**Kick-off: welding gantry with a hanging six-axis arm**

A builder of trailer and machine frames needs to weld long frames without turning them or moving a robot between jobs. We will build a welding gantry: a six-axis arm that hangs upside down from a carriage running along a raised beam. We expect to make 24 a year.

**The work.** Frames are up to 9 m long and 1.2 m wide. They lie in front of the machine, with seams 0.6 to 0.9 m above the floor. Keep 0.4 m free between the machine's feet and the frame for clamps.

**Motion**
- Wrist reach: at least 1.8 m from the arm's first axis.
- Carriage speed: at least 0.8 m/s.
- Quarter turn of the stretched arm: within 1.5 s.
- Repeatability at the tool: ±0.1 mm.
- As the carriage travels, bending may change the torch's height by no more than 1 mm.

**Load**
- 6 kg at the tool face, its centre within 75 mm of that face and 100 mm of its axis.
- A 20 kg wire feeder carried on the arm.
- Tool face to ISO 9409-1-63-4-M6.
- A torch cable up to 30 mm thick must reach the tool without catching on frames.

**Site**
- The bay is 13 m long, with 4.6 m clear height.
- The floor may be out of level by 20 mm between supports, and carries 7 t in all.
- Supply is three-phase 200 V, for 6.8 kW of motors at most.
- Welding current (350 A, 95 mm² cable) and gas (8 mm hose) come up from the floor.
- Expect spatter and grinding dust.

**Safety.** Stop buttons and the guard's interlock must cut every drive. Nothing may sag or roll when power goes.

**Ourselves.** We are plate fabricators and machine fitters, with a jobbing foundry nearby. Our plate comes in 6 m lengths, and two dozen machines a year won't support dies or permanent moulds.

**Design reasoning**

**Load cases**

With the arm stretched over the work, carriage, arm, tool and feeder weigh about 980 kg (9.6 kN) and tip the beam forward with about 5.2 kN·m. An emergency stop of the shoulder raises that to about 7.7 kN·m. These masses are estimates until the first machine is weighed.

**1. Put the arm in front of the beam**

Hung straight under the beam, the arm would work between the columns, where a 9 m frame cannot lie. A cantilever carries it instead, with its first axis 1,370 mm in front of the beam's middle. A 1.2 m frame centred there starts 770 mm out. The feet end at 310 mm, which leaves 460 mm for clamps.

The cantilever is a 200 × 300 × 10 mm S355 tube. At its root an emergency stop gives 7.6 kN·m / 805,000 mm³, about 9 MPa; beside the cable window in its floor it is about 10 MPa.

**2. Three columns**

The beam is a welded box 380 mm deep, with 600 × 15 mm flanges and 10 mm webs (I = 6.7 × 10⁸ mm⁴). Columns are 400 mm square tubes, 4,400 mm apart. With the carriage at mid-span, the torch sinks by:
- bending: 9,600 × 4,400³ / (48 × 210,000 × 6.7 × 10⁸) = 0.12 mm
- twist of the box, at 3.4 m from the beam: about 0.37 mm
- lean of the columns: about 0.16 mm

That makes 0.65 mm. Two columns 8,800 mm apart would give about 1.9 mm and miss the 1 mm limit.

**3. Levelling on a poor floor**

Each column head has four M36 jack screws under the beam. They can lower it by up to 35 mm at a high spot, against the 20 mm asked. M16 bolts hold it down.

**4. A straight track on a welded beam**

Size 45 profile rails lie on welded pads. Pads start 32 mm thick and are milled to 24 mm after the beam is stress-relieved, so welding distortion is cut away. Rail and pad joints are staggered.

The overhang lifts the rear rail: 5.2 / 0.37 − 9.6 / 2 = 9 kN, shared by two blocks. Keepers hook under both flange edges as a second hold.

**5. Rack drive**

A ball screw 11 m long and about 45 mm thick would whirl near 45 rpm, far below what 0.8 m/s needs. A module 4 rack in seven lengths has no such limit. A 20-tooth pinion on a 10:1 gearbox needs 2,390 motor rpm for 1 m/s; the motor allows 3,000.

Stroke is 10,000 mm. Past each end come:
- an overtravel switch at 8 mm
- a shock absorber at 15 mm
- polyurethane pads at 85 mm

The absorber meets 490 J from the loaded 980 kg at 1 m/s, plus 3.9 kN × 70 mm = 273 J from the drive: 763 J. It is to be rated for 1,110 J over its 75 mm stroke, so over these 70 mm it takes 1,036 J. One with 50 mm stroke and 740 J would take 666 J over 45 mm, against 490 J + 3.9 kN × 45 mm = 666 J, with nothing to spare. A thicker one has no room beside the pinion and under the carriage plate.

At 1,110 J / 75 mm = 14.8 kN, the four M12 screws of its block take 3.7 kN each in shear. The push lies 42 mm above the beam, so tipping pulls the inner two with 14.8 × 42 / (2 × 47) = 6.6 kN each, against a proof load of about 82 kN in class 12.9.

**6. Arm proportions**

Offsets of 185 and 200 mm, a 760 mm lower arm and a 1,044 mm forearm reach 185 + 760 + √(200² + 1,044²) = 2,008 mm.

Base and turret, near the mounting, are cast iron. The links beyond are A356 aluminium. The same castings in iron would weigh about 2.7 times as much, and the shoulder's drive has to hold them all.

**7. One-sided hollow wrist**

A solid wrist would leave the torch cable outside, where it catches on frames. Here the wrist arm stands to one side, and the cable runs along the forearm's axis through a 42 mm bore at J4 and 36 mm at J6. Both wrist motors sit at the root of the wrist arm and drive through belts, which keeps their weight back.

**8. Drives**

| Axis | Needs | Continuous torque or force | Ratio |
|---|---|---|---|
| Track | 980 kg to 1 m/s in 0.8 s | 1.3 kN | 10 |
| J1 | about 170 kg·m² | 620 N·m | 136 |
| J2 | about 950 N·m | 1,110 N·m | 145 |
| J3 | about 270 N·m | 550 N·m | 121 |
| J4, J5 | about 20 and 13 N·m | 25 N·m | 80, 75 |
| J6 | 5.9 N·m | 15 N·m | 56.5 |

J1 to J3 use cycloidal reducers, whose own bearings carry the joints. J4 to J6 use hollow strain-wave units. J1's bearings see 3,650 N·m in an emergency stop, of 4,900 allowed; in normal running the controller's ramps keep them under 2,450. Every motor has a spring-applied brake.

**9. Cables that twist and bend**

The energy chain bends on 160 mm, eight diameters of the 20 mm mains cable.

J1's harness needs length to twist in, and the castings are too short for it. It therefore arches up through a window into the hollow cantilever. The shortest line has about 960 mm between clamps, so ±170° is ±177° per metre; we buy cable rated for ±360°. A conduit carries the motors' trunk cable from turret to elbow, and the welding cable runs outside in clips.

**Bought parts**

Servos, reducers, rails, blocks, gearbox, belts, seals, shock absorbers, energy chain, controller, the track's amplifier, pendant, operating box and stop station.

**Making**
- Beam, columns and carriage: S355 and S235 plate and tube, cut and welded. Flanges and webs are joined from two lengths of 5,725 mm, to suit 6 m plate. Seats on beam and carriage are milled after welding.
- Base, turret, links, belt cover and wrist body: sand-cast, so walls need draft; seats get machining stock.
- Sheet covers, brackets and clamp rings: laser-cut; the forearm's cover is rolled, and brackets are bent once.
- Motor hoods and harness clamps: printed in PA12, with no tooling.
- Pulleys, liners, J6's ring and J4's adapter: turned.
- Gears: hobbed and case-hardened.

**Assembly**
1. Anchor the columns, set the jacks, lay and bolt the beam.
2. Fit the rails and slide on the blocks. Set each rack to its neighbour's pitch, screw it down, then ream rack and pad together and pin them.
3. Fit shock absorbers and stops, lower the carriage, then add keepers and drive.
4. On the bench, build turret, base, J1 harness, lower arm and elbow. Tension J4's belt before its drive goes in.
5. Add forearm and wrist, tension their belts, grease, and fit the covers.
6. Lift the arm straight up, so that its harness post enters the cantilever, and fit four M20 screws.
7. Add controller, mast and pendant. Find each joint's zero with a gauge in its paired holes.

**Service.** The two wrist belts are under one cover; J4's lies in the elbow, behind its drive's plate. Hoods cover the motors of J1, J4, J5 and J6; the other three stand in the open. The encoder battery is changed from the base's lid with the controller on and a stop button pressed.

**Check against the brief**
- 9 × 1.2 m frames, 0.4 m gap: met; 10 m stroke, 460 mm gap.
- Seams 0.6 to 0.9 m up: within reach of a shoulder 1.88 m up, 1.28 m down at most of the 1.82 m from shoulder to wrist; torch angles to be tested.
- Reach 1.8 m: met, 2.008 m.
- Carriage 0.8 m/s: met, 1 m/s.
- Quarter turn in 1.5 s: about 1.3 s at continuous torque; to be tested.
- Repeatability ±0.1 mm: to be tested. The track's mesh is drawn with 0.32 mm of play, so the adjuster must first set it closer.
- Torch height within 1 mm: 0.65 mm by hand sum; to be tested.
- 6 kg tool and 20 kg feeder: met on drive torque, with the estimated masses. The elbow has two M10 threads for the feeder's bracket, which has yet to be drawn and checked.
- Tool face: met, four M6 on a 63 mm circle and a 40 mm pilot bore. A 30 mm cable passes the 36 mm bore, but it lies open beside the wrist arm for over 0.3 m; whether it catches there is to be tested, with a guide that the wrist arm has threads for but that isn't in the model yet.
- Floor out by 20 mm: met, 35 mm.
- Bay 13 m long, 4.6 m high: met by the machine itself, 11.48 m and 4.13 m. Stretched along the beam at a track end, the arm would pass the bay's end, so the controller's exclusion zones must hold it in. People may stand there, so we order the controller only with safety-rated zones over all seven axes. Its supplier has yet to confirm them; if he can't, we take another controller, and no machine is released without them.
- 7 t: met by estimate for the machine alone, about 6.1 t. Frame and clamps may add 0.9 t; the buyer must tell us their weight.
- 200 V, 6.8 kW: met, 6.8 kW.
- Welding current and gas: provided by 350 A terminals, 95 mm² cable and an 8 mm hose.
- Stops and power loss: two channels cut all seven drives, and every motor has a spring brake; to be tested. The shoulder's must hold 950 / 145 = 6.6 N·m; the servos' supplier has to state each brake's torque before we order.
- Spatter and dust: missed. The rail blocks have scrapers, but the rails have no cover; the model has only the holes for one. The first machine delivered must already have the cover, and how it clears the carriage has to be worked out, then tested.

**Weak spots**
- The end pads are no second full-speed stop; they rely on the absorber having worked. Its 1,110 J are reckoned from the 740 J of the 50 mm stroke at the same force. Its supplier must confirm them before the carriage first runs at full speed, and also name the peak force, for which block and screws are then checked again.
- J4, J5 and J6 have no mechanical stops, so their ranges rest on the controller.
- The conduit bends on about four diameters of its trunk cable at the ends of J2 and J3. It must stay free to slide in its grommets. The energy chain's cables are rated for no tighter than 7.5, so before release we need a trunk cable rated for four, or wider bends.
- J4's bearing sees a high moment if J3 stops at full torque; check it against the supplier's limit.
- Thick spots in the elbow's back wall and the base may hold voids. X-ray the first castings.

design.py (build123d, millimetres) builds the pieces and their assembly, and ends with product, the parts list, where each made piece names the folder of its shop programs. Its other words: bodies: what moves as one, the first standing still; joins: how the copies of a body hold; joints: a tree, each at 0 in the pose drawn; stops: copies that meet at the end of a range; couples: gears, screws, belts and cables; cables: drawn only; order: each copy with the way it comes from, and how far; show: about six seconds of the product at work; stands: false if it is held, hung or bolted down; mounted: what a wall, door or bench holds; yearly: how many are made in a year; spec: the ratings, loads, sizes and flows of such a product; drives: what moves each axis; tools: tool points with their payload; tolerances: datums, sizes and fits that matter, by piece. Part 1 of 5:

FILE: design.py
"""Welding gantry: a hollow-wrist six-axis arm hangs from a carriage that runs along a beam on three columns."""
import math
from collections import namedtuple
from contextlib import contextmanager
from functools import cache

from build123d import *


# A machined feature. It opens toward `side` of its piece, or of `frame` in the piece, at `level` along that axis; `points` are the two other coordinates.
Cut = namedtuple("Cut", "kind name side level points size depth extra frame", defaults=[0, Location()])
# A turned piece: (diameter, length) steps of outside and bore, rising from z = 0.
Turned = namedtuple("Turned", "outer inner edge", defaults=[(), 0.5])
Gear = namedtuple("Gear", "blank module teeth face keyway cuts", defaults=[None, ()])
Pulley = namedtuple("Pulley", "blank teeth keyway cuts")
Servo = namedtuple("Servo", "square flange stack brake encoder cap spigot pilot shaft reach key circle screw")
Reducer = namedtuple("Reducer", "od spigot back flange front height out bore case_holes case_screw out_holes out_screw")

PITCH = {3: 0.5, 4: 0.7, 5: 0.8, 6: 1, 8: 1.25, 10: 1.5, 12: 1.75, 16: 2, 20: 2.5, 36: 4}
CLEARANCE = {3: 3.4, 4: 4.5, 5: 5.5, 6: 6.6, 8: 9, 10: 11, 12: 13.5, 16: 17.5, 20: 22}
CAP_HEAD = {3: (5.5, 2.5), 4: (7, 3), 5: (8.5, 4), 6: (10, 5), 8: (13, 6), 10: (16, 8), 12: (18, 10), 20: (30, 17)}
HEXAGON = {6: (10, 4, 5.2), 10: (16, 6.4, 8.4), 16: (24, 10, 14.8), 20: (30, 12.5, 18), 36: (55, 22, 31)}  # across flats, bolt head, nut
WASHER = {16: (17, 30, 3), 20: (21, 37, 3)}
EYE_BOLTS = {12: (30, 54, 53, 20.5), 16: (35, 63, 62, 27)}  # DIN 580: collar and eye, outside, height, shank


def polar(radius, angle, centre=(0, 0)):
    return centre[0] + radius * math.cos(math.radians(angle)), centre[1] + radius * math.sin(math.radians(angle))


def ring(diameter, count, start=0, centre=(0, 0)):
    return [polar(diameter / 2, start + 360 * k / count, centre) for k in range(count)]


def row(count, pitch, middle=0):
    return [middle + (k - (count - 1) / 2) * pitch for k in range(count)]


def grid(us, vs):
    return [(u, v) for u in us for v in vs]


def about(centre, points):
    return [(centre[0] + u, centre[1] + v) for u, v in points]


def oblong(width, height, radius, centre=(0, 0)):
    return [(centre[0] + i * width / 2, centre[1] + j * height / 2, radius) for i, j in ((-1, -1), (1, -1), (1, 1), (-1, 1))]


def faced(name, side, level, points, size, stock=6):
    """All that stands above the level is cut away, over a diameter or over (width, height, corner radius)."""
    return Cut("face", name, side, level, points, size, stock)


def pocket(name, side, level, points, size, depth, cored=0):
    return Cut("pocket", name, side, level, points, size, depth, cored)


def seat(name, side, level, points, size, depth, cored=0):
    """A bore of H7 with a flat shoulder and a lead-in."""
    return Cut("seat", name, side, level, points, size, depth, cored)


def drilled(name, side, level, points, size, depth):
    return Cut("drill", name, side, level, points, size, depth)


def reamed(name, side, level, points, size, depth, drilled_past=1):
    return Cut("ream", name, side, level, points, size, depth, drilled_past)


def tapped(name, side, level, points, size, depth, pitch=0):
    return Cut("tap", name, side, level, points, size, depth, pitch or PITCH[size])


def flank_tapped(name, flank, ys, size, depth):
    """Threads square to a drafted flank, which crosses the parting y = 0 at (x, z) and faces so many degrees above forward."""
    x, z, facing = flank
    return tapped(name, "+X", 0, grid(ys, [0]), size, depth)._replace(frame=Pos(x, 0, z) * Rot(0, -facing, 0) * Rot(0, 0, math.copysign(DRAFT, ys[0])))


def zero_hole(side, level, point):
    """One of a pair across a joint: a gauge with two pins enters both when the axis is at zero"""
    return reamed("zero gauge hole", side, level, [point], 4, 6, drilled_past=0)


CENTRE = [(0, 0)]
STOCK, DRAFT, LEAD_IN, PILOT_PLAY = 3, 1.5, 0.6, 0.1
DIAMOND_PRESS, DIAMOND_PLAY = 0.02, 0.02  # of a diamond dowel's shank and head in their reamed holes

# ---- Pose and ranges
TRACK_AT, TRACK_END = 4535, 5000
SWITCH_PAST, BUFFER_PAST = 8, 15  # beyond each end of the stroke
J1_AT, J2_AT, J3_AT, J5_AT = 80, -20, 20, 125
J1_RANGE, J2_RANGE, J4_RANGE, J5_RANGE, J6_RANGE = (-170, 170), (-155, 100), (-155, 155), (-45, 225), (-205, 205)
J3_RANGE = (-90, 160)

# ---- Columns
COLUMNS = row(3, 4400)
COLUMN, COLUMN_R, COLUMN_LENGTH, SLAB = 400, 20, 1815, 25
COLUMN_WALL = 12
HEAD_Z = SLAB + COLUMN_LENGTH
COLUMN_CUTS = [pocket("hand hole", "-Y", -COLUMN / 2, [(0, 1610)], 160, COLUMN_WALL + 1)]
FOOT_WIDTH, FOOT_FRONT, FOOT_BACK, FOOT_CORNER = 700, -310, 750, 35
ANCHORS, ANCHOR_TOP, ANCHOR_LENGTH = grid((-290, 290), (-220, 680)), 70, 240  # 170 of it is bonded in the slab
FOOT_CUTS = [drilled("anchor holes", "+Z", SLAB, ANCHORS, 24, SLAB + 1), tapped("levelling screw", "+Z", SLAB, [(242, -280)], 12, SLAB + 4)]
HEAD_LENGTH, HEAD_WIDTH, HEAD_CORNER = 740, 630, 25
JACKS, HOLD_DOWNS = grid((-280, 280), (-258, 258)), grid((-128, 128), (-258, 258))
HEAD_CUTS = [tapped("jack threads", "+Z", SLAB, JACKS, 36, SLAB + 9), drilled("hold-down bolts", "+Z", SLAB, HOLD_DOWNS, CLEARANCE[16], SLAB + 1)]
GUSSET_T = 15
FOOT_GUSSET, FOOT_GUSSET_X, FOOT_GUSSET_HOLE = (400, 900, 50, 90), 155, (145, 207, 170)  # base, height, land at the tip, at the toe
HEAD_GUSSET, HEAD_GUSSET_Y = (160, 460, 25, 20), 120
JACK_Z = 1735
JACK = Turned(((36, 143), (20, 90)), edge=1.5)
JACK_PAD = Turned(((84, 30),), ((21, 30),), 1)
JACK_DISC = (100, 38, 10)
STOP_STATION_AT = (60, 1200)  # y and z, on the outer side of the far column

# ---- Beam
BEAM_LENGTH, BEAM_WIDTH, BEAM_DEPTH, BEAM_Z, WEB_Y = 11450, 600, 380, 1930, 200
FLANGE_T, END_T = 15, 15
WEB_T, DIAPHRAGMS = 10, row(12, 960)
BEAM_TOP, WEB_HEIGHT = BEAM_Z + BEAM_DEPTH, BEAM_DEPTH - 2 * FLANGE_T
SLEEVE_X, SLEEVE_D, SLEEVE_WALL = 4080, 102, 5
JACK_POINTS, HOLD_DOWN_POINTS = [[p for x in COLUMNS for p in about((x, 0), pattern)] for pattern in (JACKS, HOLD_DOWNS)]
RAIL_Y, RAIL_PITCH, RAIL_WIDTH, RAIL_HEIGHT, RAIL_SEAT = 185, 105, 45, 38, 21  # size 45 profile rail
RAIL_HOLES, RAIL_PAD_HOLES = [grid(row(count, RAIL_PITCH), [0]) for count in (27, 12)]
RAIL_LENGTH, RAIL_PAD_LENGTH = len(RAIL_HOLES) * RAIL_PITCH, len(RAIL_PAD_HOLES) * RAIL_PITCH
RAILS, RAIL_PADS = row(4, RAIL_LENGTH), row(9, RAIL_PAD_LENGTH)  # no rail joint lies over a pad joint
PAD_BAR, PAD_T, RAIL_SHOULDER, RAIL_PAD_WIDTH, RACK_PAD_WIDTH = 32, 24, 4, 70, 50  # seats and shoulders are milled in line on the welded beam
PAD_TOP = BEAM_TOP + PAD_T
RAIL_PAD_CUTS = [faced("rail seat", "+Z", PAD_T, [(0, 32 - RAIL_WIDTH / 2)], (RAIL_PAD_LENGTH + 14, 64, 5.2), PAD_BAR - PAD_T),
                 faced("top of the shoulder", "+Z", PAD_T + RAIL_SHOULDER, [(0, -29)], (RAIL_PAD_LENGTH + 14, 16, 5.2), PAD_BAR - PAD_T - RAIL_SHOULDER),
                 tapped("rail screws", "+Z", PAD_T, RAIL_PAD_HOLES, 12, PAD_T + 5)]
RACK_MODULE, RACK_TEETH, RACK_COUNT, RACK_SIZE, RACK_SCREW_Y = 4, 125, 7, 40, -21
RACK_PITCH = math.pi * RACK_MODULE
RACK_LENGTH = RACK_TEETH * RACK_PITCH
RACK_HOLES, RACK_DOWELS = grid(row(6, 270), [RACK_SCREW_Y]), grid(row(2, 1200), [RACK_SCREW_Y])
RACK_PAD_Y = -6 - RACK_PAD_WIDTH / 2
RACK_CUTS = [drilled("screw holes", "+Z", RACK_SIZE, RACK_HOLES, CLEARANCE[10], RACK_SIZE + 1), reamed("dowel holes", "+Z", RACK_SIZE, RACK_DOWELS, 8, RACK_SIZE + 1)]
RACK_PAD_CUTS = [faced("rack seat", "+Z", PAD_T, [(0, RACK_PAD_Y)], (RACK_LENGTH + 14, RACK_PAD_WIDTH + 4, 5.2), PAD_BAR - PAD_T),
                 tapped("rack screws", "+Z", PAD_T, RACK_HOLES, 10, PAD_T + 4), reamed("dowel holes", "+Z", PAD_T, RACK_DOWELS, 8, PAD_T + 1)]
STOP_X, STOP_BLOCK, END_PAD, END_PAD_Z = 5705, (30, 70, 97), (50, 32, 30), 81
STOPS, STOP_HOLES, STOP_SEAT = grid((-STOP_X, STOP_X), (-RAIL_Y, RAIL_Y)), grid([0], (-21, 21)), 85
BUFFER_THREAD, BUFFER_BODY, BUFFER_ROD = (45, 1.5), 145, 100
BUFFER_X, BUFFER_Y, BUFFER_Z, BUFFER_BLOCK, BUFFER_HOLES, BUFFER_SEAT = 5475, 70, 42, (60, 100, 74), grid((-17, 17), (-36, 36)), 56
BUFFER_POINTS, STRIKER, STRIKER_X = grid((-BUFFER_X, BUFFER_X), [BUFFER_Y]), (60, 60, 55), 300
STOP_CUTS, BUFFER_BLOCK_CUTS = [[drilled("screw holes", "+Z", size[2], holes, CLEARANCE[12], size[2] + 1), pocket("counterbores", "+Z", size[2], holes, 20, size[2] - level),
                                 tapped(name, "-X", -size[0] / 2, [(0, z)], *tap)]
                                for size, holes, level, name, z, tap in ((STOP_BLOCK, STOP_HOLES, STOP_SEAT, "pad stud", END_PAD_Z, (10, 18)),
                                                                         (BUFFER_BLOCK, BUFFER_HOLES, BUFFER_SEAT, "buffer thread", BUFFER_Z, (BUFFER_THREAD[0], 64, BUFFER_THREAD[1])))]
CAM_BAR, CAM_HOLES = (200, 25, 20), grid((-70, 70), [0])
CAM_CUTS = [drilled("screw holes", "+Z", CAM_BAR[2], CAM_HOLES, CLEARANCE[8], CAM_BAR[2] + 1), pocket("counterbores", "+Z", CAM_BAR[2], CAM_HOLES, 15, 10)]
SWITCHES = [(120, y) for y in (30, 70, 110)]  # overtravel, home, overtravel
CAMS = [(x + end * (TRACK_END + SWITCH_PAST + CAM_BAR[0] / 2), y) for (x, y), end in zip(SWITCHES, (-1, 0, 1))]
CAM_SCREWS, STOP_SCREWS, BUFFER_SCREWS = [[p for centre in centres for p in about(centre, holes)] for centres, holes in ((CAMS, CAM_HOLES), (STOPS, STOP_HOLES), (BUFFER_POINTS, BUFFER_HOLES))]
WAY_COVER_HOLES = [p for x in RAILS for p in about((x, -240), RAIL_HOLES)]
LEFT_TOP_FLANGE_CUTS, RIGHT_TOP_FLANGE_CUTS = [[tapped("flag screws", "+Z", FLANGE_T, [p for p in CAM_SCREWS if p[0] * side > 0], 8, FLANGE_T + 3),
                                                drilled("way cover holes", "+Z", FLANGE_T, [p for p in WAY_COVER_HOLES if p[0] * side > 0], CLEARANCE[8], FLANGE_T + 1),
                                                tapped("stop screws", "+Z", FLANGE_T, [p for p in STOP_SCREWS + BUFFER_SCREWS if p[0] * side > 0], 12, FLANGE_T + 5)] for side in (-1, 1)]
TROUGH_ARM, TROUGH_ARM_Z, TROUGH_ARMS = (50, 80, 5, 460), 2155, row(12, 1025)  # width, height, wall, length
TROUGH, TROUGH_Y, TROUGHS = (2045, 112, 85, 3), 540, TROUGH_ARMS[1:-1:2]  # length, width, height, sheet
TROUGH_Z = TROUGH_ARM_Z + TROUGH_ARM[1] / 2
CHAIN_WIDTH, CHAIN_HEIGHT, CHAIN_BEND, CHAIN_HOLES = 98, 40, 160, grid([0], (-30, 30))
CHAIN = f"energy chain {CHAIN_WIDTH}x{CHAIN_HEIGHT} R{CHAIN_BEND}"
CHAIN_STAND = (100, 6, 80)  # square, wall, length; holds the towed end two radii above the lower run
CHAIN_STAND_CUTS = [tapped("chain bracket screws", "+Z", CHAIN_STAND[0], CHAIN_HOLES, 6, CHAIN_STAND[1] + 3)]
CHAIN_FIXED, CHAIN_TOWED, TROUGH_FEED, TROUGH_EARTH = (100, 0), (-520, TROUGH_Y), (250, 0), (180, -32)
CHAIN_LOOP = -320
TROUGH_HOLES, FEED_OPENING = [([*about(CHAIN_FIXED, CHAIN_HOLES), TROUGH_EARTH], CLEARANCE[6])], (60, 70, 5)
# The chain's lines: diameter, lane across the chain
FEEDS, FEED_LANE = {"gas": (8, -26), "weld": (19, -11), "mains": (20, 10), "stop": (9, 26)}, 88
GLIDE_RAIL, GLIDE_RAIL_X = (80, CHAIN_HEIGHT, 3, 4800), -200  # carries the chain's upper run past its fixed end

# ---- Carriage: x from its middle, z from the top of its plate
GUIDE_HEIGHT, BLOCK_LENGTH, BLOCK_WIDTH = 60, 140, 120  # size 45 flanged block
BLOCKS, BLOCK_HOLES = grid((-440, 440), (-RAIL_Y, RAIL_Y)), grid((-40, 40), (-50, 50))
DECK_LENGTH, DECK_FRONT, DECK_T = 1150, -325, 30
DECK_BACK, BLOCK_SEAT, GEARBOX_SEAT = 870, 4, 2  # depths of the seats that are milled after welding
DECK_TOP = PAD_TOP + GUIDE_HEIGHT + DECK_T - BLOCK_SEAT
SKIRT_HEIGHT, SKIRT_T = 153, 15
KEEPER, KEEPERS, KEEPER_Z, KEEPER_HOLES = (190, 50, 20), (-480, 480), -139, row(3, 80)
SKIRT_CUTS = [drilled("keeper screws", "+Z", SKIRT_T, [(x + u, KEEPER_Z) for x in KEEPERS for u in KEEPER_HOLES], CLEARANCE[10], SKIRT_T + 1)]
KEEPER_CUTS = [tapped("skirt screws", "-Y", -KEEPER[1] / 2, grid(KEEPER_HOLES, [KEEPER[2] / 2]), 10, 24)]
# The arm's overhang lifts the carriage's back, so two more keepers hook under the rear flange
KEEPER_POST, KEEPER_POSTS, POST_HOLES = (100, 40, -KEEPER_Z - KEEPER[2] / 2 - DECK_T), grid((-515, 515), [330]), grid((-28, 28), [0])
REAR_KEEPER = (KEEPER_POST[0], 80, KEEPER[2])
KEEPER_POST_CUTS, REAR_KEEPER_CUTS = [tapped("keeper screws", "-Z", 0, POST_HOLES, 12, 25)], [drilled("screw holes", "-Z", 0, POST_HOLES, CLEARANCE[12], REAR_KEEPER[2] + 1)]
BOOM_X, BOOM_WIDTH, BOOM_HEIGHT, BOOM_R, BOOM_TIP, BOOM_TAIL, CAP_T = -135, 200, 300, 16, -1535, 310, 10
BOOM_WALL = 10
SIDE_WINDOW, FLOOR_WINDOW, FLOOR_OPENING = (-588, 148), (0, -790), (90, 130, 9)
BOOM_EYES, EYE_PAD = grid([0], (-1360, 230)), (50, 50, 15)
EYE_PAD_CUTS = [tapped("eye bolt", "+Z", EYE_PAD[2], CENTRE, 16, EYE_PAD[2] + 5)]
MAST_Y, MAST, MAST_FOOT, MAST_HOLES, MAST_GUSSET = -650, (60, 4, 1400), (165, 12), grid((-60, 60), (-60, 60)), (48, 210, 12, 12)
BOOM_CUTS = [pocket("side window", "+X", BOOM_WIDTH / 2, [SIDE_WINDOW], (165, 120, 9), BOOM_WALL + 1), pocket("cable window", "-Z", 0, [FLOOR_WINDOW], FLOOR_OPENING, BOOM_WALL + 1)]
BOOM_HOLES = [tapped("eye bolts", "+Z", BOOM_HEIGHT, BOOM_EYES, 16, BOOM_WALL + 5),
              tapped("window cover threads", "+X", BOOM_WIDTH / 2, about(SIDE_WINDOW, grid((-100, 100), (-72, 72))), 6, BOOM_WALL + 3),
              tapped("mast screws", "+Z", BOOM_HEIGHT, about((0, MAST_Y), MAST_HOLES), 10, BOOM_WALL + 4)]
BOOM_GUSSET, RIB_T, TIP_GUSSETS, ROOT_GUSSETS = (92, 260, 20, 15), 12, (-1480, -1260), (-312, -130, 65, 260)
BOOM_TOOLING = [drilled("tooling holes under the gussets", side, x, grid((TIP_GUSSETS[1], ROOT_GUSSETS[0]), (60, 200)), CLEARANCE[6], BOOM_WALL + 1)
                for side, x in (("+X", BOOM_WIDTH / 2), ("-X", -BOOM_WIDTH / 2))]
BOOM_TOOLING += [drilled("tooling holes under the pads", side, z, [p for eye in BOOM_EYES for p in ring(34, 2, 0, eye)], CLEARANCE[6], BOOM_WALL + 1)
                 for side, z in (("+Z", BOOM_HEIGHT), ("-Z", 0))]
J1_Y, ROBOT_PAD = -1370, (410, 420, 25, 20)  # width, length, thickness, corner
BASE_BOLTS, BASE_DOWELS = grid((-155, 155), (-155, 155)), [(120, 170), (120, -170)]
BASE_DOWEL_ZONE = 0.05  # position tolerance of the dowel holes in pad and base
ROBOT_PAD_CUTS = [tapped("arm screws", "+Z", ROBOT_PAD[2], BASE_BOLTS, 20, 30), reamed("dowel holes", "+Z", ROBOT_PAD[2], BASE_DOWELS, 10, 26)]
ROBOT_PAD_TOOLING = grid((-60, 60), (-80, 80))
# The loop of J1's harness stands through the arm's pad into the cantilever: length, width, corner; middle behind the axis
LOOP_LENGTH, LOOP_WIDTH, LOOP_CORNER, LOOP_BEHIND = 240, 120, 20, 60
ROBOT_PAD_WINDOW = pocket("harness window", "+Z", ROBOT_PAD[2], [(-LOOP_BEHIND, 0)], (LOOP_LENGTH, LOOP_WIDTH, LOOP_CORNER), ROBOT_PAD[2] + 1)
BOOM_WINDOW = pocket("harness window", "-Z", 0, [(0, J1_Y + LOOP_BEHIND)], (LOOP_WIDTH, LOOP_LENGTH, LOOP_CORNER), BOOM_WALL + 1)
PINION_AT, PINION_TEETH, FELT_X, FELT_TEETH = (335, -30), 20, -435, 18
RACK_Y = PINION_AT[1] - RACK_MODULE * PINION_TEETH / 2
RACKS = row(RACK_COUNT, RACK_LENGTH, (PINION_AT[0] + FELT_X) / 2)
FELT_AT, FELT_AXLE = (FELT_X, RACK_Y + RACK_MODULE * FELT_TEETH / 2), 53
GEARBOX_PLATE, GEARBOX_PLATE_HOLES, GEARBOX_HOLES = (226, 148, 19), grid((-85, 85), (-46, 46)), ring(130, 4, 45)
GEARBOX_NOSE, GEARBOX_HEIGHT, GEARBOX_SHAFT = (90, 40), 165, (32, 62)
GEARBOX_PLATE_CUTS = [faced("gearbox seat", "+Z", GEARBOX_PLATE[2], CENTRE, (280, 190, 32), 1),
                      seat("gearbox bore", "+Z", GEARBOX_PLATE[2], CENTRE, GEARBOX_NOSE[0], 20, 84),
                      tapped("gearbox screws", "+Z", GEARBOX_PLATE[2], GEARBOX_HOLES, 8, 22), drilled("pivot hole", "+Z", GEARBOX_PLATE[2], GEARBOX_PLATE_HOLES[3:], 12.5, 20),
                      drilled("clamp holes", "+Z", GEARBOX_PLATE[2], GEARBOX_PLATE_HOLES[:3], 14, 20)]
ADJUSTER, ADJUSTER_AT = (40, 25, 25), (PINION_AT[0] - 85, PINION_AT[1] + 99)
ADJUSTER_CUTS = [tapped("adjusting screw", "+Y", ADJUSTER[1] / 2, [(0, 12)], 10, 29)]
CABINET, CABINET_AT, CABINET_HOLES = (560, 510, 605), (80, 605), grid((-240, 240), (-215, 215))
AXIS_BOX, AXIS_BOX_AT, AXIS_BOX_HOLES = (85, 220, 220), (438, 365), grid([0], (-25, 85))
DECK_EARTH, LUG_T = (-290, 450), 1.5
GUARD, GUARD_FOOT, GUARD_AT, GUARD_HOLES = (200, 80, 8), 60, (-470, -262), grid((-55, 55), [42])
GUARD_CUTS = [drilled("screw holes", "+Z", GUARD[2], GUARD_HOLES, CLEARANCE[10], GUARD[2] + 1)]
# The front blocks lie against the outer wall of their seats; the rear ones find their place on the second rail.
DECK_SEATS = [pocket("block seats", "-Z", 0, [(x, y + 5 * (y < 0)) for x, y in BLOCKS], (BLOCK_LENGTH + 16, BLOCK_WIDTH + 10, 5.2), BLOCK_SEAT),
              pocket("gearbox plate seat", "+Z", DECK_T, [PINION_AT], (GEARBOX_PLATE[0] + 10, GEARBOX_PLATE[1] + 10, 10), GEARBOX_SEAT)]
DECK_CUTS = [drilled("block screws", "+Z", DECK_T, [p for b in BLOCKS for p in about(b, BLOCK_HOLES)], CLEARANCE[12], 31),
             drilled("cabinet screws", "+Z", DECK_T, about(CABINET_AT, CABINET_HOLES) + about(AXIS_BOX_AT, AXIS_BOX_HOLES), CLEARANCE[10], 31),
             tapped("gearbox plate screws and greaser", "+Z", DECK_T, about(PINION_AT, GEARBOX_PLATE_HOLES) + [FELT_AT], 12, 34),
             tapped("guard screws", "+Z", DECK_T, about(GUARD_AT, [(-u, -v) for u, v in GUARD_HOLES]), 10, 34),
             tapped("earth screw", "+Z", DECK_T, [DECK_EARTH], 6, 14),
             tapped("switch threads", "+Z", DECK_T, SWITCHES, 18, 33, 1)]
HANGER, HANGER_X = (50, 3, 1155), 300  # square, wall, length
HANGER_PLATE, HANGER_PLATE_HOLES, HANGER_PLATE_Z = (110, 130, 6), grid([35], (-45, 45)), (-650, -1000)
TRACK_PINION = Gear(Turned(((88, 40), (56, 22)), ((32, 62),)), RACK_MODULE, PINION_TEETH, 40, (10, 19.3), [tapped("set screw", "+Y", 28, [(0, 51)], 8, 16)])

# ---- Servo motors and reducers: catalogue flanges and outer sizes, with evenly spaced screw circles on the reducers
SERVOS = {"Track": Servo(110, 12, 125, 55, 38, 84, 95, 5, 19, 50, 6, 130, 8),
          "Main": Servo(130, 12, 85, 48, 35, 86, 110, 6, 22, 55, 8, 145, 8),
          "Shoulder": Servo(130, 12, 108, 48, 35, 86, 110, 6, 22, 55, 8, 145, 8),
          "Wrist": Servo(60, 8, 50, 36, 22, 50, 50, 3, 14, 30, 5, 70, 5)}
REDUCERS = {"J1": Reducer(250, 199, 23, 25, 41, 49, 176, 73, ring(233, 14), 10, ring(140, 8, 22.5), 12),
            "J2": Reducer(221, 186, 30, 25, 42, 50, 160, 41, ring(204, 16, 11.25), 10, ring(136, 16, 11.25), 10),
            "J3": Reducer(183, 151, 22, 22, 40, 48, 130, 41, ring(168, 12, 15), 8, ring(108, 12, 15), 10),
            "J4": Reducer(142, 110, 6, 22, 30, 40, 104, 56, ring(130, 8, 7.5), 5, ring(88, 8, 22.5), 6),
            "J5": Reducer(90, 66, 5, 14, 18, 26, 68, 28, ring(82, 8, 22.5), 3, ring(58, 6), 4),
            "J6": Reducer(93, 72, 4, 14, 18, 26, 72, 48, ring(84, 8, 22.5), 3, ring(62, 8, 22.5), 3)}
HOLLOW_INPUTS = {"J4": (55, 46, 30, 6), "J5": (27, 21, 29, 4), "J6": (46, 41, 22, 4)}  # shaft, bore, reach, key
MAIN_HOLES, WRIST_HOLES = ring(SERVOS["Main"].circle, 4, 45), ring(SERVOS["Wrist"].circle, 4, 45)
INPUT_SEAL, TUBE_SEAL, O_RING_CORD, O_RING_GAP = (40, 55, 8), (60, 75, 8), 3, 2.4
SHAFT_END_THREADS = {size: [tapped("shaft end", "+Z", SERVOS[size].reach, CENTRE, 8, 19)] for size in ("Main", "Shoulder")}  # DIN 332-2 D M8
DRAW_BOLT, DRAW_BOLT_SEAT, DRAW_BOLT_ROOM = (8, 25), SERVOS["Main"].reach + 12, 15  # holds an input gear on its shaft's end; seat from the motor's flange
O_RINGS = {"J1": 194, "J2": 181, "J3": 146, "Output": 80, "Motor": 104}  # inside diameters
O_RING_RECESS = O_RINGS["Output"] + 2 * O_RING_CORD
OUTPUT_DOWEL, OUTPUT_DOWEL_AT = (8, 20), [(54, 0)]  # clocks each of the three large links on its reducer
CENTRE_BEARING, CENTRE_BALLS = (80, 100, 10), (90, 5.5)  # 6816: bore, outside, width; pitch circle and size of its balls

# ---- Toothed belts: HTD 5M of stock lengths, from which the motors' places follow
BELT_PITCH, BELT_WIDTH, BELT_T, CORD_OFFSET, GROOVE, PULLEY_FACE = 5, 9, 1.7, 0.57, (3.2, 2.1), 10
BELTS = {"J4": (440, 30, 48), "J5": (720, 24, 36), "J6": (840, 28, 20)}  # length, teeth of the motor's and of the driven pulley
TENSION_TRAVEL = 2.5  # each way, in the motors' slots
TENSION_SLOT = (CLEARANCE[5] + 2 * TENSION_TRAVEL, CLEARANCE[5], 2.7)


def belt_centres(joint):
    length, first, second = BELTS[joint]
    runs = length - BELT_PITCH * (first + second) / 2
    return (runs + math.sqrt(runs ** 2 - 2 * (BELT_PITCH * (second - first) / math.pi) ** 2)) / 4


def belt_pulley(teeth, below, above, bore, keyway, screw_at):
    """Steps below and above the teeth; the flange is the last one below, and the set screw lies in the smallest."""
    steps = (*below, (round(teeth * BELT_PITCH / math.pi - 2 * CORD_OFFSET, 2), PULLEY_FACE), *above)
    blank = Turned(steps, ((bore, sum(length for _, length in steps)),), 0.3)
    return Pulley(blank, teeth, keyway, [tapped("set screw", "+Y", min(steps)[0] / 2, [(0, screw_at)], 4, 9)])


# Each belt runs between an inner flange on one pulley and an outer flange on the other.
PULLEYS = {"J4 motor": belt_pulley(BELTS["J4"][1], [(52, 3)], [(26, 10)], 14, (5, 9.3), 17),
           "J4 driven": belt_pulley(BELTS["J4"][2], [(69, 10), (81, 2)], [], 55, (6, 29.3), 5),
           "J5 motor": belt_pulley(BELTS["J5"][1], [(43, 4)], [(26, 10)], 14, (5, 9.3), 19),
           "J5 driven": belt_pulley(BELTS["J5"][2], [(39, 8), (62, 2)], [], 27, (4, 15.3), 4),
           "J6 motor": belt_pulley(BELTS["J6"][1], [(26, 26), (49, 2)], [], 14, (5, 9.3), 12),
           "J6 driven": belt_pulley(BELTS["J6"][2], [(37, 3)], [(20, 7)], 8, None, 16.5)}

# ---- Arm: each link has x forward, y to its left and z away from the mounting face
SHOULDER, LOWER_ARM, ELBOW_OFFSET, FOREARM, FLANGE_AT = (185, 520), 760, 200, 1044, 100
COVER_T, HOOD_WALL = 4, 3

BASE_SQUARE, BASE_FOOT, BASE_R, BASE_HEIGHT, BASE_DECK = 390, 28, 187, 133, (68, 88)
BOX_BACK, BOX_HALF, BOX_TOP = -315, 112, 158
LID_HOLES, CONNECTOR_HOLES = grid((-295, -225), (-85, 85)), grid((-85, 85), (18, 76, 134))
CONNECTORS = {"Base": ((-36, 80), 36), "Signal": ((36, 80), 28)}  # place and shell size: power and encoder plugs can't be swapped
BOX_FLOOR, BOX_STEPS, DATUM_PAD = 10, [(4, 24), (2, 122)], (160, 4, 24)  # steps: proud by, height; pad: width, proud by, height
J1_STOP_R, J1_STOP_PIN, J1_STOP_Z, J1_STOP_SLEEVE = 154, (20, 50), 112, (28, 22)  # pin meets sleeve at 171 degrees each way
J1_PIN_Z = J1_STOP_Z + 5  # the tip of the turret's pin
WELD_INLET, GAS_INLET, BASE_EARTH = (0, 45), (-52, 42), (58, 40)
CABLE_WAY, EDGE_BUSH = 54, (50, 59, 5)  # bush: bore, outside and height of its rounded lip
CABLE_TUBE = Turned(((O_RING_RECESS - PILOT_PLAY, 5), (TUBE_SEAL[0], 130)), ((CABLE_WAY, 135),))  # the O-ring presses its collar home
TUBE_RECESS = CABLE_TUBE.outer[0][1] + O_RING_GAP
# J1's harness twists between two clamps. From the one on a post in the base it arches through the post's eye, high in the cantilever,
# and hangs down the axis to the one in the turret. Its lines: diameter, lane across clamps and eye
HARNESS = {"gas": (8, -28), "power": (16, -13), "signal": (12, 4), "weld": (19, 22.5)}
HARNESS_CLAMP, HARNESS_SQUEEZE, CLAMP_SEAT, CLAMP_PEG = (100, 24, 25), 0.8, 20, (5, 3.5)
CLAMP_SCREWS, CLAMP_PEGS = [(-41, -4), (41, 4)], [(-41, 7), (41, -7)]
CLAMP_CUTS = [drilled("screw holes", "+Z", HARNESS_CLAMP[2], CLAMP_SCREWS, CLEARANCE[5], HARNESS_CLAMP[2] + 1),
              pocket("counterbores", "+Z", HARNESS_CLAMP[2], CLAMP_SCREWS, 10, HARNESS_CLAMP[2] - CLAMP_SEAT)]
CLAMP_SEAT_CUTS = [tapped("clamp screws", "+Z", 0, CLAMP_SCREWS, 5, COVER_T + 2), drilled("peg holes", "+Z", 0, CLAMP_PEGS, CLEARANCE[5], COVER_T + 1)]
ANGLE_SCREWS, ANGLE_DOWELS, ANGLE_DOWEL, ANGLE_DOWEL_HOLE = grid((-40, 40), [0]), grid((-22, 22), [0]), (6, 16), 6.4  # in the feet of post and bracket
HARNESS_POST_X, HARNESS_POST_HEIGHT, HARNESS_POST_FOOT, HARNESS_POST_ROW = -90, 378, 56, (0, -38)
HARNESS_POST_CLAMP, HARNESS_EYE_Z, HARNESS_EYE, HARNESS_ARCH = 96, 356, (80, 28, 5), 78  # heights above the foot, the eye's opening, radius behind it
HARNESS_POST_SEAT = (HARNESS_POST_X + HARNESS_POST_ROW[1], 0)
HARNESS_POST_HOLES = [tapped("harness post screws", "-Z", BASE_DECK[0], about(HARNESS_POST_SEAT, [p[::-1] for p in ANGLE_SCREWS]), 6, 17),
                      reamed("harness post dowels", "-Z", BASE_DECK[0], about(HARNESS_POST_SEAT, [p[::-1] for p in ANGLE_DOWELS]), ANGLE_DOWEL[0], ANGLE_DOWEL[1] / 2, drilled_past=0)]
# In the hanging arm J1's grease rises from the turret through the reducer, and leaves by the tube's collar and a rib of the base's deck
GREASE_WAY_Y, GREASE_WAY_Z, GREASE_RIB = 35, 77, (28, 24, 80, 176)  # rib: width, height, from, to
J1_OUTLET = tapped("J1 grease outlet", "+Y", BASE_R - 1, [(0, GREASE_WAY_Z)], 14, 14, 1.5)
J1_GREASE_WAY = drilled("grease way", "+Y", J1_OUTLET.level, J1_OUTLET.points, J1_OUTLET.size - J1_OUTLET.extra, J1_OUTLET.level - GREASE_WAY_Y)
CABLE_TUBE_CUTS = [drilled("grease way", "-Z", 0, [(0, GREASE_WAY_Y)], 8, CABLE_TUBE.outer[0][1] + 1)]
BASE_CUTS = [faced("mounting face", "-Z", 0, [(-60, 0)], (580, 430, 32)),
             faced("screw seats", "-Z", BASE_DECK[0], CENTRE, 170, STOCK),
             reamed("dowel holes", "-Z", 0, BASE_DOWELS, 10, 16),
             faced("lid face", "+Z", BOX_TOP, [(-262, 0)], (140, 290, 32), STOCK),
             faced("rim", "+Z", BASE_HEIGHT, CENTRE, 380, STOCK),
             seat("reducer pilot", "+Z", 94, CENTRE, REDUCERS["J1"].out, 94 - BASE_DECK[1]),
             pocket("cable way", "+Z", BASE_DECK[1], CENTRE, CABLE_WAY, 24),
             seat("cable tube seat", "+Z", BASE_DECK[1], CENTRE, O_RING_RECESS, TUBE_RECESS, CABLE_WAY),
             reamed("reducer dowel", "+Z", BASE_DECK[1], OUTPUT_DOWEL_AT, OUTPUT_DOWEL[0], OUTPUT_DOWEL[1] / 2),
             faced("stop boss", "+Z", J1_STOP_Z, [(-J1_STOP_R, 0)], 32, STOCK), reamed("stop pin", "+Z", J1_STOP_Z, [(-J1_STOP_R, 0)], J1_STOP_PIN[0], J1_STOP_PIN[1] - J1_STOP_SLEEVE[1]),
             faced("bolt seats", "+Z", BASE_FOOT, BASE_BOLTS, 42, STOCK),
             tapped("lid screws", "+Z", BOX_TOP, LID_HOLES, 5, 15),
             faced("connector face", "-X", BOX_BACK, [(0, 80)], (290, 190, 32)),
             tapped("connector plate screws", "-X", BOX_BACK, CONNECTOR_HOLES, 5, 15)]
BASE_HOLES = [drilled("reducer screws", "-Z", BASE_DECK[0], REDUCERS["J1"].out_holes, CLEARANCE[12], 27), drilled("bolt holes", "-Z", 0, BASE_BOLTS, CLEARANCE[20], BASE_FOOT + 4)]
# Four swivel hoist rings in the foot's edges lift the arm, hanging level, to its pad
BASE_SIDE_HOLES = [*[tapped("hoist rings", side, way * BASE_SQUARE / 2, grid((-105, 105), [BASE_FOOT / 2]), 12, 22) for side, way in (("-Y", -1), ("+Y", 1))], zero_hole("+X", 184.5, (0, 120))]
BOARD, BOARD_AT, BOARD_HOLES, SPACER = (60, 70, 1.6), (-260, -30), grid((-25, 25), (-30, 30)), 7
CELL, BATTERY, BATTERY_AT, BATTERY_HOLES = (14.5, 50.5), (36, 19, 20), (-260, 38), grid([0], (-14, 14))
BATTERY_LID_CUTS = [tapped("board and battery screws", "+Z", COVER_T, about(BOARD_AT, BOARD_HOLES) + about(BATTERY_AT, BATTERY_HOLES), 3, 6)]

TURRET_R, TURRET_SEAT, TURRET_DECK, TURRET_FLOOR, TURRET_WALL = 190, 137, 306, 204, 10
TURRET_POCKETS = [(12, 66, 192), (102, 44, 192), (152, 56, 158), (214, 44, 192), (282, 66, 192)]  # from, degrees, floor
J1_MOTOR, J1_MOTOR_Z, J1_TEETH, J1_GEAR_Z = (-122, 0), 225, (26, 96), 170
J1_BEARING_Z, J1_SEAL_Z, J1_BOSS = 191, 202, (124, 214)  # the centre gear's outer bearing and the tube's seal lie in a boss
J2_SEAT, J2_MOTOR_Y, J2_RIM, J2_BARREL = -78, -15, -122, 127
NECK = [(150, -10, 150, -86, 96, 40), (300, 22, 222, -86, 84, 36), (410, 58, 282, -86, 42, 26), (530, 66, 304, -86, 9, 7)]  # z, x0, x1, y0, y1, radius
NECK_ROOM = [(240, 40, 170, -74, 74, 28), (310, 40, 212, -74, 68, 26), (386, 66, 256, -74, 38, 18)]
TURRET_BOX, TURRET_BOX_Y = [(-205, 172, 14), (210, 172, 14), (210, 256, 14), (138, 314, 20), (-30, 314, 30), (-205, 276, 14)], -215
TURRET_BOX_ROOM = [(-183, 204, 8), (188, 204, 8), (188, 242, 8), (129, 290, 8), (-28, 290, 15), (-183, 256, 8)]
TURRET_BOX_HOLES = [(-190, 187), (0, 187), (196, 187), (196, 247), (132, 299), (-28, 299), (-190, 263)]
TOWER, TOWER_HALF = [(-218, 174, 10), (-20, 174, 10), (-20, 340, 4), (-218, 340, 4)], 92
TOWER_TOP, J1_HOOD, J1_CROWN, J1_HOOD_HOLES = 335, (182, 170, 42), (140, 110, 92), about(J1_MOTOR, grid((-80, 80), (-74, 74)))
CONDUIT_D, CONDUIT_Y, TURRET_CONDUIT_X = 44, -176, 100
J2_PAD_FLANKS, J2_PAD_Y, J2_PAD_BOSS = [(220, 207, 25), (-162, 291, 110)], -160, (30, 54, -184)  # square to the lower arm where it meets them
TERMINAL_AT, TERMINAL_HOLES, GAS_AT = (-170, 226), grid([18], (-17, 17)), (62, 278)
# The clips before J2 and J3 stand on bent brackets and aim the welding cable outward, so that its loops stay wide when the joints fold.
BRACKET_WIDTH, BRACKET_FOOT, BRACKET_TONGUE, BRACKET_CORNER = 40, 32, 78, 4
BRACKET_RISE, BRACKET_BEND_R = 45, 5
BRACKET_AT, BRACKET_HOLES = {"turret": Pos(92, 230) * Rot(0, 0, -15), "lower arm": Pos(0, 504) * Rot(0, 0, 30)}, grid((-12, 12), [-22])
BRACKET_THREADS = {body: tapped("bracket screws", "+Z", COVER_T, BRACKET_HOLES, 4, 6)._replace(frame=place) for body, place in BRACKET_AT.items()}
BRACKET_CLIP = tapped("clip screw", "+Z", COVER_T, [(10, 66)], 4, 6)._replace(frame=Rot(BRACKET_RISE, 0, 0))
JUNCTION, JUNCTION_HOLES, TURRET_JUNCTION = (50, 34, 26), grid((-30, 30), [0]), (20, 228)
TURRET_COVER_CUTS = [tapped("fitting screws", "+Z", COVER_T, about(TERMINAL_AT, TERMINAL_HOLES), 4, 6), BRACKET_THREADS["turret"],
                     tapped("junction block screws", "+Z", COVER_T, about(TURRET_JUNCTION, JUNCTION_HOLES), 3, 6)]
J2_PORTS, J2_OUTLET_Y = about(SHOULDER, [(0, 80), (79, -38)]), 18  # in the hanging arm the inlet is at the bottom and the outlet at the grease level

TURRET_CUTS = [faced("reducer face", "-Z", TURRET_SEAT, CENTRE, 392, STOCK),
               seat("J1 reducer bore", "-Z", TURRET_SEAT, CENTRE, REDUCERS["J1"].spigot, J1_BEARING_Z - TURRET_SEAT, 190),
               seat("centre gear bearing", "-Z", J1_BEARING_Z, CENTRE, *CENTRE_BEARING[1:], 50), pocket("inner ring relief", "-Z", J1_SEAL_Z - 1, CENTRE, 93, 1, 50),
               pocket("cable way", "-Z", J1_SEAL_Z, CENTRE, 64, 13, 50), seat("tube seal seat", "-Z", J1_SEAL_Z, CENTRE, *TUBE_SEAL[1:], 64),
               reamed("stop pin", "-Z", TURRET_SEAT, [(J1_STOP_R, 0)], J1_STOP_PIN[0], J1_PIN_Z + J1_STOP_PIN[1] - TURRET_SEAT),
               tapped("J1 case screws", "-Z", TURRET_SEAT, REDUCERS["J1"].case_holes, 10, 18),
               faced("hood face", "+Z", TOWER_TOP, [J1_MOTOR], (230, 300, 32), 5), tapped("hood screws", "+Z", TOWER_TOP, J1_HOOD_HOLES, 4, 12),
               faced("J1 motor face", "+Z", J1_MOTOR_Z, [J1_MOTOR], (148, 148, 25), STOCK),
               pocket("pinion room", "+Z", J1_MOTOR_Z, [J1_MOTOR], 62, 58),
               seat("J1 motor pilot", "+Z", J1_MOTOR_Z, [J1_MOTOR], SERVOS["Main"].spigot, SERVOS["Main"].pilot + O_RING_GAP, 62),
               tapped("J1 motor screws", "+Z", J1_MOTOR_Z, about(J1_MOTOR, MAIN_HOLES), 8, 16),
               faced("cable box face", "-Y", TURRET_BOX_Y, [(0, 242)], (430, 150, 11)),
               faced("J2 rim", "-Y", J2_RIM, [SHOULDER], 264, STOCK),
               pocket("J2 flange room", "-Y", J2_RIM, [SHOULDER], 224, J2_SEAT - J2_RIM, 178),
               seat("J2 reducer bore", "-Y", J2_SEAT, [SHOULDER], REDUCERS["J2"].spigot, 32, 178),
               tapped("J2 case screws", "-Y", J2_SEAT, about(SHOULDER, REDUCERS["J2"].case_holes), 10, 18),
               tapped("cover screws", "-Y", TURRET_BOX_Y, TURRET_BOX_HOLES, 5, 12),
               faced("J2 motor face", "+Y", J2_MOTOR_Y, [SHOULDER], (138, 138, 11), 50), faced("J2 outlet seat", "+Y", J2_OUTLET_Y, J2_PORTS[1:], 26, 9),
               seat("J2 motor pilot", "+Y", J2_MOTOR_Y, [SHOULDER], SERVOS["Main"].spigot, 7, 44),
               seat("J2 seal seat", "+Y", J2_MOTOR_Y - 7, [SHOULDER], INPUT_SEAL[1], 10, 44),
               tapped("J2 motor screws", "+Y", J2_MOTOR_Y, about(SHOULDER, MAIN_HOLES), 8, 16)]
J2_LEAD_HOLE, J1_PORT = (46, 136), (0, 166)
TURRET_WAYS = [drilled("conduit hole", "+Z", 312, [(TURRET_CONDUIT_X, CONDUIT_Y)], CONDUIT_D + 6, 24), drilled("J2 lead hole", "+Z", TURRET_DECK, [J2_LEAD_HOLE], 28, 18)]
TURRET_PORTS = [tapped("J2 grease inlet", "+Y", 12, J2_PORTS[:1], 10, 59, 1), tapped("J2 grease outlet", "+Y", J2_OUTLET_Y, J2_PORTS[1:], 10, 65, 1),
                tapped("J1 grease inlet", "+Y", TURRET_R, [J1_PORT], 10, 94, 1), tapped("J1 grease drain", "-Y", -TURRET_R, [J1_PORT], 10, 94, 1)]
FAR_EYE = (-5, 140)
TURRET_EYES = [flank_tapped("lifting eye", (20, 314, 90), [-185], 12, 24), flank_tapped("lifting eye", (FAR_EYE[0], TURRET_DECK, 90), FAR_EYE[1:], 12, 28)]
J2_PAD_THREADS = [flank_tapped("stop pad", flank, [J2_PAD_Y], 8, 14) for flank in J2_PAD_FLANKS]
TURRET_MOUNTS = [flank_tapped("valve bracket", (-205, z, 180), [-103], 6, 14) for z in (192, 240)]
# The turret's harness clamp stands on the shelf of a bracket, whose foot is screwed to the side of the J1 motor's plinth
J1_PLINTH, HARNESS_SHELF_Z, HARNESS_SHELF, HARNESS_SHELF_CLAMP = (190, 172, 20), 256, 38, 22
HARNESS_BRACKET_FOOT, HARNESS_BRACKET_TAIL, HARNESS_BRACKET_ROW = 51, (110, 24), (-108, -39)
HARNESS_BRACKET_SEAT = (HARNESS_BRACKET_ROW[0], HARNESS_SHELF_Z + HARNESS_BRACKET_ROW[1])
HARNESS_BRACKET_HOLES = [tapped("harness bracket screws", "-Y", -J1_PLINTH[1] / 2, about(HARNESS_BRACKET_SEAT, ANGLE_SCREWS), 6, 14),
                         reamed("harness bracket dowels", "-Y", -J1_PLINTH[1] / 2, about(HARNESS_BRACKET_SEAT, ANGLE_DOWELS), ANGLE_DOWEL[0], ANGLE_DOWEL[1] / 2, drilled_past=0)]
TURRET_HOLES = [*TURRET_PORTS, *TURRET_EYES, *J2_PAD_THREADS, *TURRET_MOUNTS, *HARNESS_BRACKET_HOLES, tapped("turning fixture", "-X", -218, grid((-40, 40), [317]), 8, 11),
                flank_tapped("cable bracket", (*polar(J2_BARREL, 160, SHOULDER), 160), [-14], 8, 12),
                zero_hole("+X", TURRET_R, (0, 150)), zero_hole("+X", SHOULDER[0] + 124, (-108, SHOULDER[1]))]
TURRET_DRAINS = [drilled("drain and tooling hole", "-Z", z, cut.points, CLEARANCE[6], TURRET_FLOOR + 2 - z) for cut, z in zip(TURRET_WAYS, (175, 170))]
J1_PINION = Gear(Turned(((56, 18), (42, 24)), ((22, 42),)), 2, J1_TEETH[0], 18, (8, 14.3), [tapped("set screw", "+Y", 21, [(0, 32)], 6, 13)])

ARM_PARTING, ARM_FACE, ARM_CHANNEL = -138, -206, 88
J2_HUB, J3_HUB = (120, -128, -164, -148, 80), (92, -108, -156, -128, 66)  # radius, reducer face, outer rim, screw seat, recess radius
ARM_ROWS = [(0, -112, 112, -158, -129, 8), (70, -106, 106, -180, -129, 8), (140, -86, 86, -208, -125, 12), (250, -79, 79, -209, -98, 16),
            (420, -75, 75, -209, -92, 16), (590, -74, 74, -208, -98, 16), (680, -82, 78, -172, -109, 14), (760, -85, 85, -151, -110, 11)]
ARM_ROOM = [(170, -66, 66, -194, -132, 12), (260, -64, 64, -194, -111, 12), (420, -61, 61, -194, -106, 12), (570, -59, 59, -194, -111, 12)]
ARM_COVER, ARM_COVER_HOLES, ARM_CLIP = (148, 586, 126), grid((-53, 53), (160, 372, 574)), (0, 190)
LOWER_ARM_COVER_CUTS = [tapped("clip screw", "+Z", COVER_T, [ARM_CLIP], 4, 6), BRACKET_THREADS["lower arm"]]
ARM_PAD_Z, RATING_PAD = 610, oblong(14, 56, 2, (-72, 330))
HUB_LUG, HUB_LUG_Y = [(-122, 750, 4), (-60, 750, 4), (-60, 824, 4), (-104, 824, 4), (-122, 790, 8)], (-150, -110)
HUB_LUG_THREADS = [tapped("limit switch dog", "-Y", HUB_LUG_Y[0], [(-108, 773), (-92, 812)], 6, 14)]
CLAMP_RINGS, CLAMP_RING_T = {"J2": (154, 116), "J3": (126, 88)}, 5  # steel spreads the screws' load over the casting
LOWER_ARM_CUTS = [faced("J2 hub", "+Y", J2_HUB[1] + 4, CENTRE, 254, STOCK), faced("J3 hub", "+Y", J3_HUB[1] + 4, [(0, LOWER_ARM)], 214, STOCK),
                  seat("J2 pilot", "+Y", J2_HUB[1] + 4, CENTRE, REDUCERS["J2"].out, 4), seat("J3 pilot", "+Y", J3_HUB[1] + 4, [(0, LOWER_ARM)], REDUCERS["J3"].out, 4),
                  pocket("J2 O-ring recess", "+Y", J2_HUB[1], CENTRE, O_RING_RECESS, O_RING_GAP), pocket("J3 O-ring recess", "+Y", J3_HUB[1], [(0, LOWER_ARM)], O_RING_RECESS, O_RING_GAP),
                  drilled("J2 screws", "+Y", J2_HUB[1], REDUCERS["J2"].out_holes, CLEARANCE[10], 24),
                  drilled("J3 screws", "+Y", J3_HUB[1], about((0, LOWER_ARM), REDUCERS["J3"].out_holes), CLEARANCE[10], 24),
                  *[reamed("reducer dowel", "+Y", hub[1], about((0, z), OUTPUT_DOWEL_AT), OUTPUT_DOWEL[0], OUTPUT_DOWEL[1] / 2) for z, hub in ((0, J2_HUB), (LOWER_ARM, J3_HUB))],
                  faced("cover face", "-Y", ARM_FACE, [(0, 370)], (170, 560, 25)),
                  faced("J2 screw seat", "-Y", J2_HUB[3], CENTRE, 2 * J2_HUB[4] - 4, STOCK), faced("J3 screw seat", "-Y", J3_HUB[3], [(0, LOWER_ARM)], 2 * J3_HUB[4] - 4, STOCK),
                  tapped("cover screws", "-Y", ARM_FACE, ARM_COVER_HOLES, 5, 15)]
LOWER_ARM_HOLES = [tapped("stop pad", "+X", 74.5, [(ARM_PARTING, ARM_PAD_Z)], 8, 15),
                   tapped("tooling and accessory holes", "+Y", -96, grid((-25, 25), (275, 560)), 8, 20),
                   *HUB_LUG_THREADS, zero_hole("+X", J2_HUB[0], (ARM_PARTING, 0)), zero_hole("-X", -122, (-120, LOWER_ARM))]

J3_SEAT, J3_MOTOR_Y, J3_RIM, J3_BARREL = -60, -10, -102, 106
ELBOW_BACK, ELBOW_FRONT, ELBOW_BOX_Y, J4_PLATE_T, J4_BELT_X = 42, 186, -200, 14, 175
J4_AXIS, J4_HOOD_TURN = (0, ELBOW_OFFSET), 30
J4_MOTOR, J4_BELT_WAY = [polar(distance, J4_HOOD_TURN - 90, J4_AXIS) for distance in (belt_centres("J4"), 74)]
ELBOW_SIDE = [(-78, 52, 12), (60, -70, 12), (168, 30, 30), (168, 280, 22), (46, 274, 24), (44, 150, 60)]
ELBOW_HEAD = [(45, 104, 24), (168, 84, 22), (168, 280, 22), (46, 274, 24)]
ELBOW_ROOM = [(58, 92, 10), (88, 58, 40), (102, 20, 40), (103, -16, 5), (152, 30, 10), (152, 264, 10), (60, 262, 10)]
ELBOW_BOX = [(38, 130, 16), (128, 130, 30), (182, 152, 16), (182, 279, 16), (38, 279, 16)]
ELBOW_BOX_ROOM = [(60, 150, 8), (126, 150, 10), (152, 164, 8), (152, 257, 8), (60, 257, 8)]
ELBOW_BOX_HOLES, ELBOW_CONDUIT, ELBOW_JUNCTION, ELBOW_CLIP = [(53, 145), (166, 164), (166, 264), (53, 264)], (88, -168), (106, 236), (120, 196)
ELBOW_COVER_CUTS = [tapped("junction block screws", "+Z", COVER_T, about(ELBOW_JUNCTION, JUNCTION_HOLES), 3, 6), tapped("clip screw", "+Z", COVER_T, [ELBOW_CLIP], 4, 6)]
GEAR_CASE = [(0, 24, 0), (127, 28, 62), (127, 150, 60), (66, 282, 70), (0, 284, 0), (-84, 281, 78), (-84, 130, 40), (-40, 26, 20)]
GEAR_CASE_HOLES = [(-72, 156), (-24, 44), (106, 54), (106, 164), (82, 218), (59, 259)]
GEAR_CASE_DOWELS, BELT_ROOMS = [(-40, 92), (90, 190)], [(J4_AXIS, 154), (J4_MOTOR, 102), (J4_BELT_WAY, 80)]
J4_HOOD, J4_HOOD_HOLES = (76, 92, 122), ring(106, 2)
J4_RING, J4_RING_T, J4_RING_SCREWS, J4_OPENING = (126, 76, 28), 6, grid((-52, 52), (-18, 18)), (62, 67, 5)
J4_RING_AT = Pos(*J4_MOTOR) * Rot(0, 0, J4_HOOD_TURN)
J4_MOTOR_RING_CUTS = [seat("motor pilot", "+Z", J4_RING_T, CENTRE, SERVOS["Wrist"].spigot, J4_RING_T + 0.5, 46),
                      pocket("tension slots", "+Z", J4_RING_T, J4_RING_SCREWS, (TENSION_SLOT[1], TENSION_SLOT[0], TENSION_SLOT[2]), J4_RING_T + 0.5),
                      drilled("motor screws", "+Z", J4_RING_T, WRIST_HOLES, CLEARANCE[5], 7), tapped("hood screws", "+Z", J4_RING_T, J4_HOOD_HOLES, 4, 8)]
ELBOW_LUG, ELBOW_LEDGE, BARREL_LUG = [(128, 262, 4), (180, 262, 4), (180, 312, 8), (140, 312, 8)], oblong(36, 32, 4, (52, 277)), oblong(24, 36, 4, (-105, -5))
FEEDER_SOCKETS, J3_PAD_LEAN, J3_PAD_AT = [(-165, 190), (-165, 238)], Rot(0, -18.5, 0), (-130, 141)
J3_PAD_THREAD = tapped("stop pad", "-X", 95, [J3_PAD_AT], 8, 18)._replace(frame=J3_PAD_LEAN)  # square to the lower arm's back just past the range
J3_PAD_SEAT = faced("stop pad seat", "-X", J3_PAD_THREAD.level, [J3_PAD_AT], 33, 11)._replace(frame=J3_PAD_LEAN)
ELBOW_STOP = [(136, 102, 6), (164, 102, 6), (166, 156, 6), (132, 146, 6)]  # meets the lower arm's pad just past the range
ELBOW_CUTS = [faced("J3 motor face", "+Y", J3_MOTOR_Y, CENTRE, (138, 138, 11), 23),
              seat("J3 motor pilot", "+Y", J3_MOTOR_Y, CENTRE, SERVOS["Main"].spigot, 7, 44),
              seat("J3 seal seat", "+Y", J3_MOTOR_Y - 7, CENTRE, INPUT_SEAL[1], 10, 44),
              tapped("J3 motor screws", "+Y", J3_MOTOR_Y, MAIN_HOLES, 8, 16),
              faced("cable box face", "-Y", ELBOW_BOX_Y, [(110, 205)], (210, 170, 32)),
              faced("J3 rim", "-Y", J3_RIM, CENTRE, 220, STOCK),
              pocket("J3 flange room", "-Y", J3_RIM, CENTRE, 186, J3_SEAT - J3_RIM, 143),
              seat("J3 reducer bore", "-Y", J3_SEAT, CENTRE, REDUCERS["J3"].spigot, 24, 143),
              tapped("J3 case screws", "-Y", J3_SEAT, REDUCERS["J3"].case_holes, 8, 21),
              tapped("cover screws", "-Y", ELBOW_BOX_Y, ELBOW_BOX_HOLES, 5, 12),
              faced("gear case face", "+X", ELBOW_FRONT, [(22, 154)], (280, 290, 32), STOCK),
              *[pocket("belt room", "+X", ELBOW_FRONT, [centre], diameter, 20) for centre, diameter in BELT_ROOMS],
              pocket("cable way", "+X", ELBOW_FRONT - 20, [J4_AXIS], 46, 16),
              tapped("plate screws", "+X", ELBOW_FRONT, GEAR_CASE_HOLES, 6, 14), reamed("dowel holes", "+X", ELBOW_FRONT, GEAR_CASE_DOWELS, 6, 10)]
J3_LEAD_HOLE = (100, 205)
J3_PORTS = [tapped("J3 grease inlet", "-Z", -J3_BARREL, [(0, -36)], 10, 38, 1), tapped("J3 grease outlet", "-X", -117, [(-36, 0)], 10, 49, 1)]
FEEDER_THREADS = tapped("feeder sockets", "-X", 41.8, FEEDER_SOCKETS, 20, 22, 1.5)
FEEDER_MOUNTS = [tapped("feeder bracket, front", "-Y", -104, [(160, 296)], 10, 23), flank_tapped("feeder bracket, rear", (34, 277, 180), [-62], 10, 23),
                 flank_tapped("torch cable guide", (38, 224, 180), (-87, -56), 5, 12)]
ELBOW_HOLES = [drilled("conduit hole", "-Z", 132, [ELBOW_CONDUIT], CONDUIT_D + 6, 20), drilled("motor lead hole", "+Y", 58, [J3_LEAD_HOLE], 32, 14),
               drilled("torch cable hole", "-X", ELBOW_BACK - 5, [J4_AXIS], 60, 25), *J3_PORTS, FEEDER_THREADS, *FEEDER_MOUNTS, J3_PAD_THREAD, zero_hole("-X", -104, (-88, 0))]
J4_PLATE_CUTS = [seat("reducer bore", "+Z", J4_PLATE_T, [J4_AXIS], REDUCERS["J4"].spigot, 14.5, 104),
                 drilled("plate screws", "+Z", J4_PLATE_T, GEAR_CASE_HOLES, CLEARANCE[6], 15), reamed("dowel holes", "+Z", J4_PLATE_T, GEAR_CASE_DOWELS, 6, 15),
                 tapped("reducer screws", "+Z", J4_PLATE_T, about(J4_AXIS, REDUCERS["J4"].case_holes), 5, 17),
                 tapped("motor ring screws", "+Z", J4_PLATE_T, J4_RING_SCREWS, 5, 17)._replace(frame=J4_RING_AT), zero_hole("+Y", 284, (0, J4_PLATE_T / 2))]
J4_BORE = 42  # the torch cable and, along the wall, the four leads of the wrist motors
J4_ADAPTER = Turned(((160, 18), (104 - PILOT_PLAY, 4)), ((104, 4), (62, 3), (J4_BORE, 15)))
J4_LINER = Turned(((62 - PILOT_PLAY, 3), (45, 88)), ((J4_BORE, 91),))  # keeps the cables off the spinning wave generator
TUBE_START, TUBE_END, TUBE_R, TUBE_WALL, TUBE_FLANGES = 254, 628, 62, 7, (12, 16)
TUBE_HOLES, CRANK_DOWELS, CRANK_FLANGE_T = ring(144, 8, 22.5), [(-40, 76), (40, 76)], 14
UPPER_CRANK_BOLTS, LOWER_CRANK_BOLTS = [grid((-56, 56), [z]) for z in (98, -54)]  # the upper pair goes in from behind, the lower pair from the front
J4_ADAPTER_CUTS = [drilled("reducer screws", "+Z", 22, REDUCERS["J4"].out_holes, CLEARANCE[6], 19), drilled("tube screws", "+Z", 18, TUBE_HOLES, CLEARANCE[6], 19), zero_hole("+Y", 80, (0, 9))]
TUBE_FLANGE = [(0, -72, 0), (72, -70, 16), (72, 114, 16), (0, 116, 0), (-72, 114, 16), (-72, -70, 16)]
BACK_FACE_D = 80
TUBE_FLATS = 148  # flats on the rear flange take the riser and the jaws
TUBE_COVER, TUBE_WINDOW, TUBE_COVER_X = (292, 596, 50, 1.5), (230, 50, 20), row(3, 140, 444)  # from, to, half angle, sheet
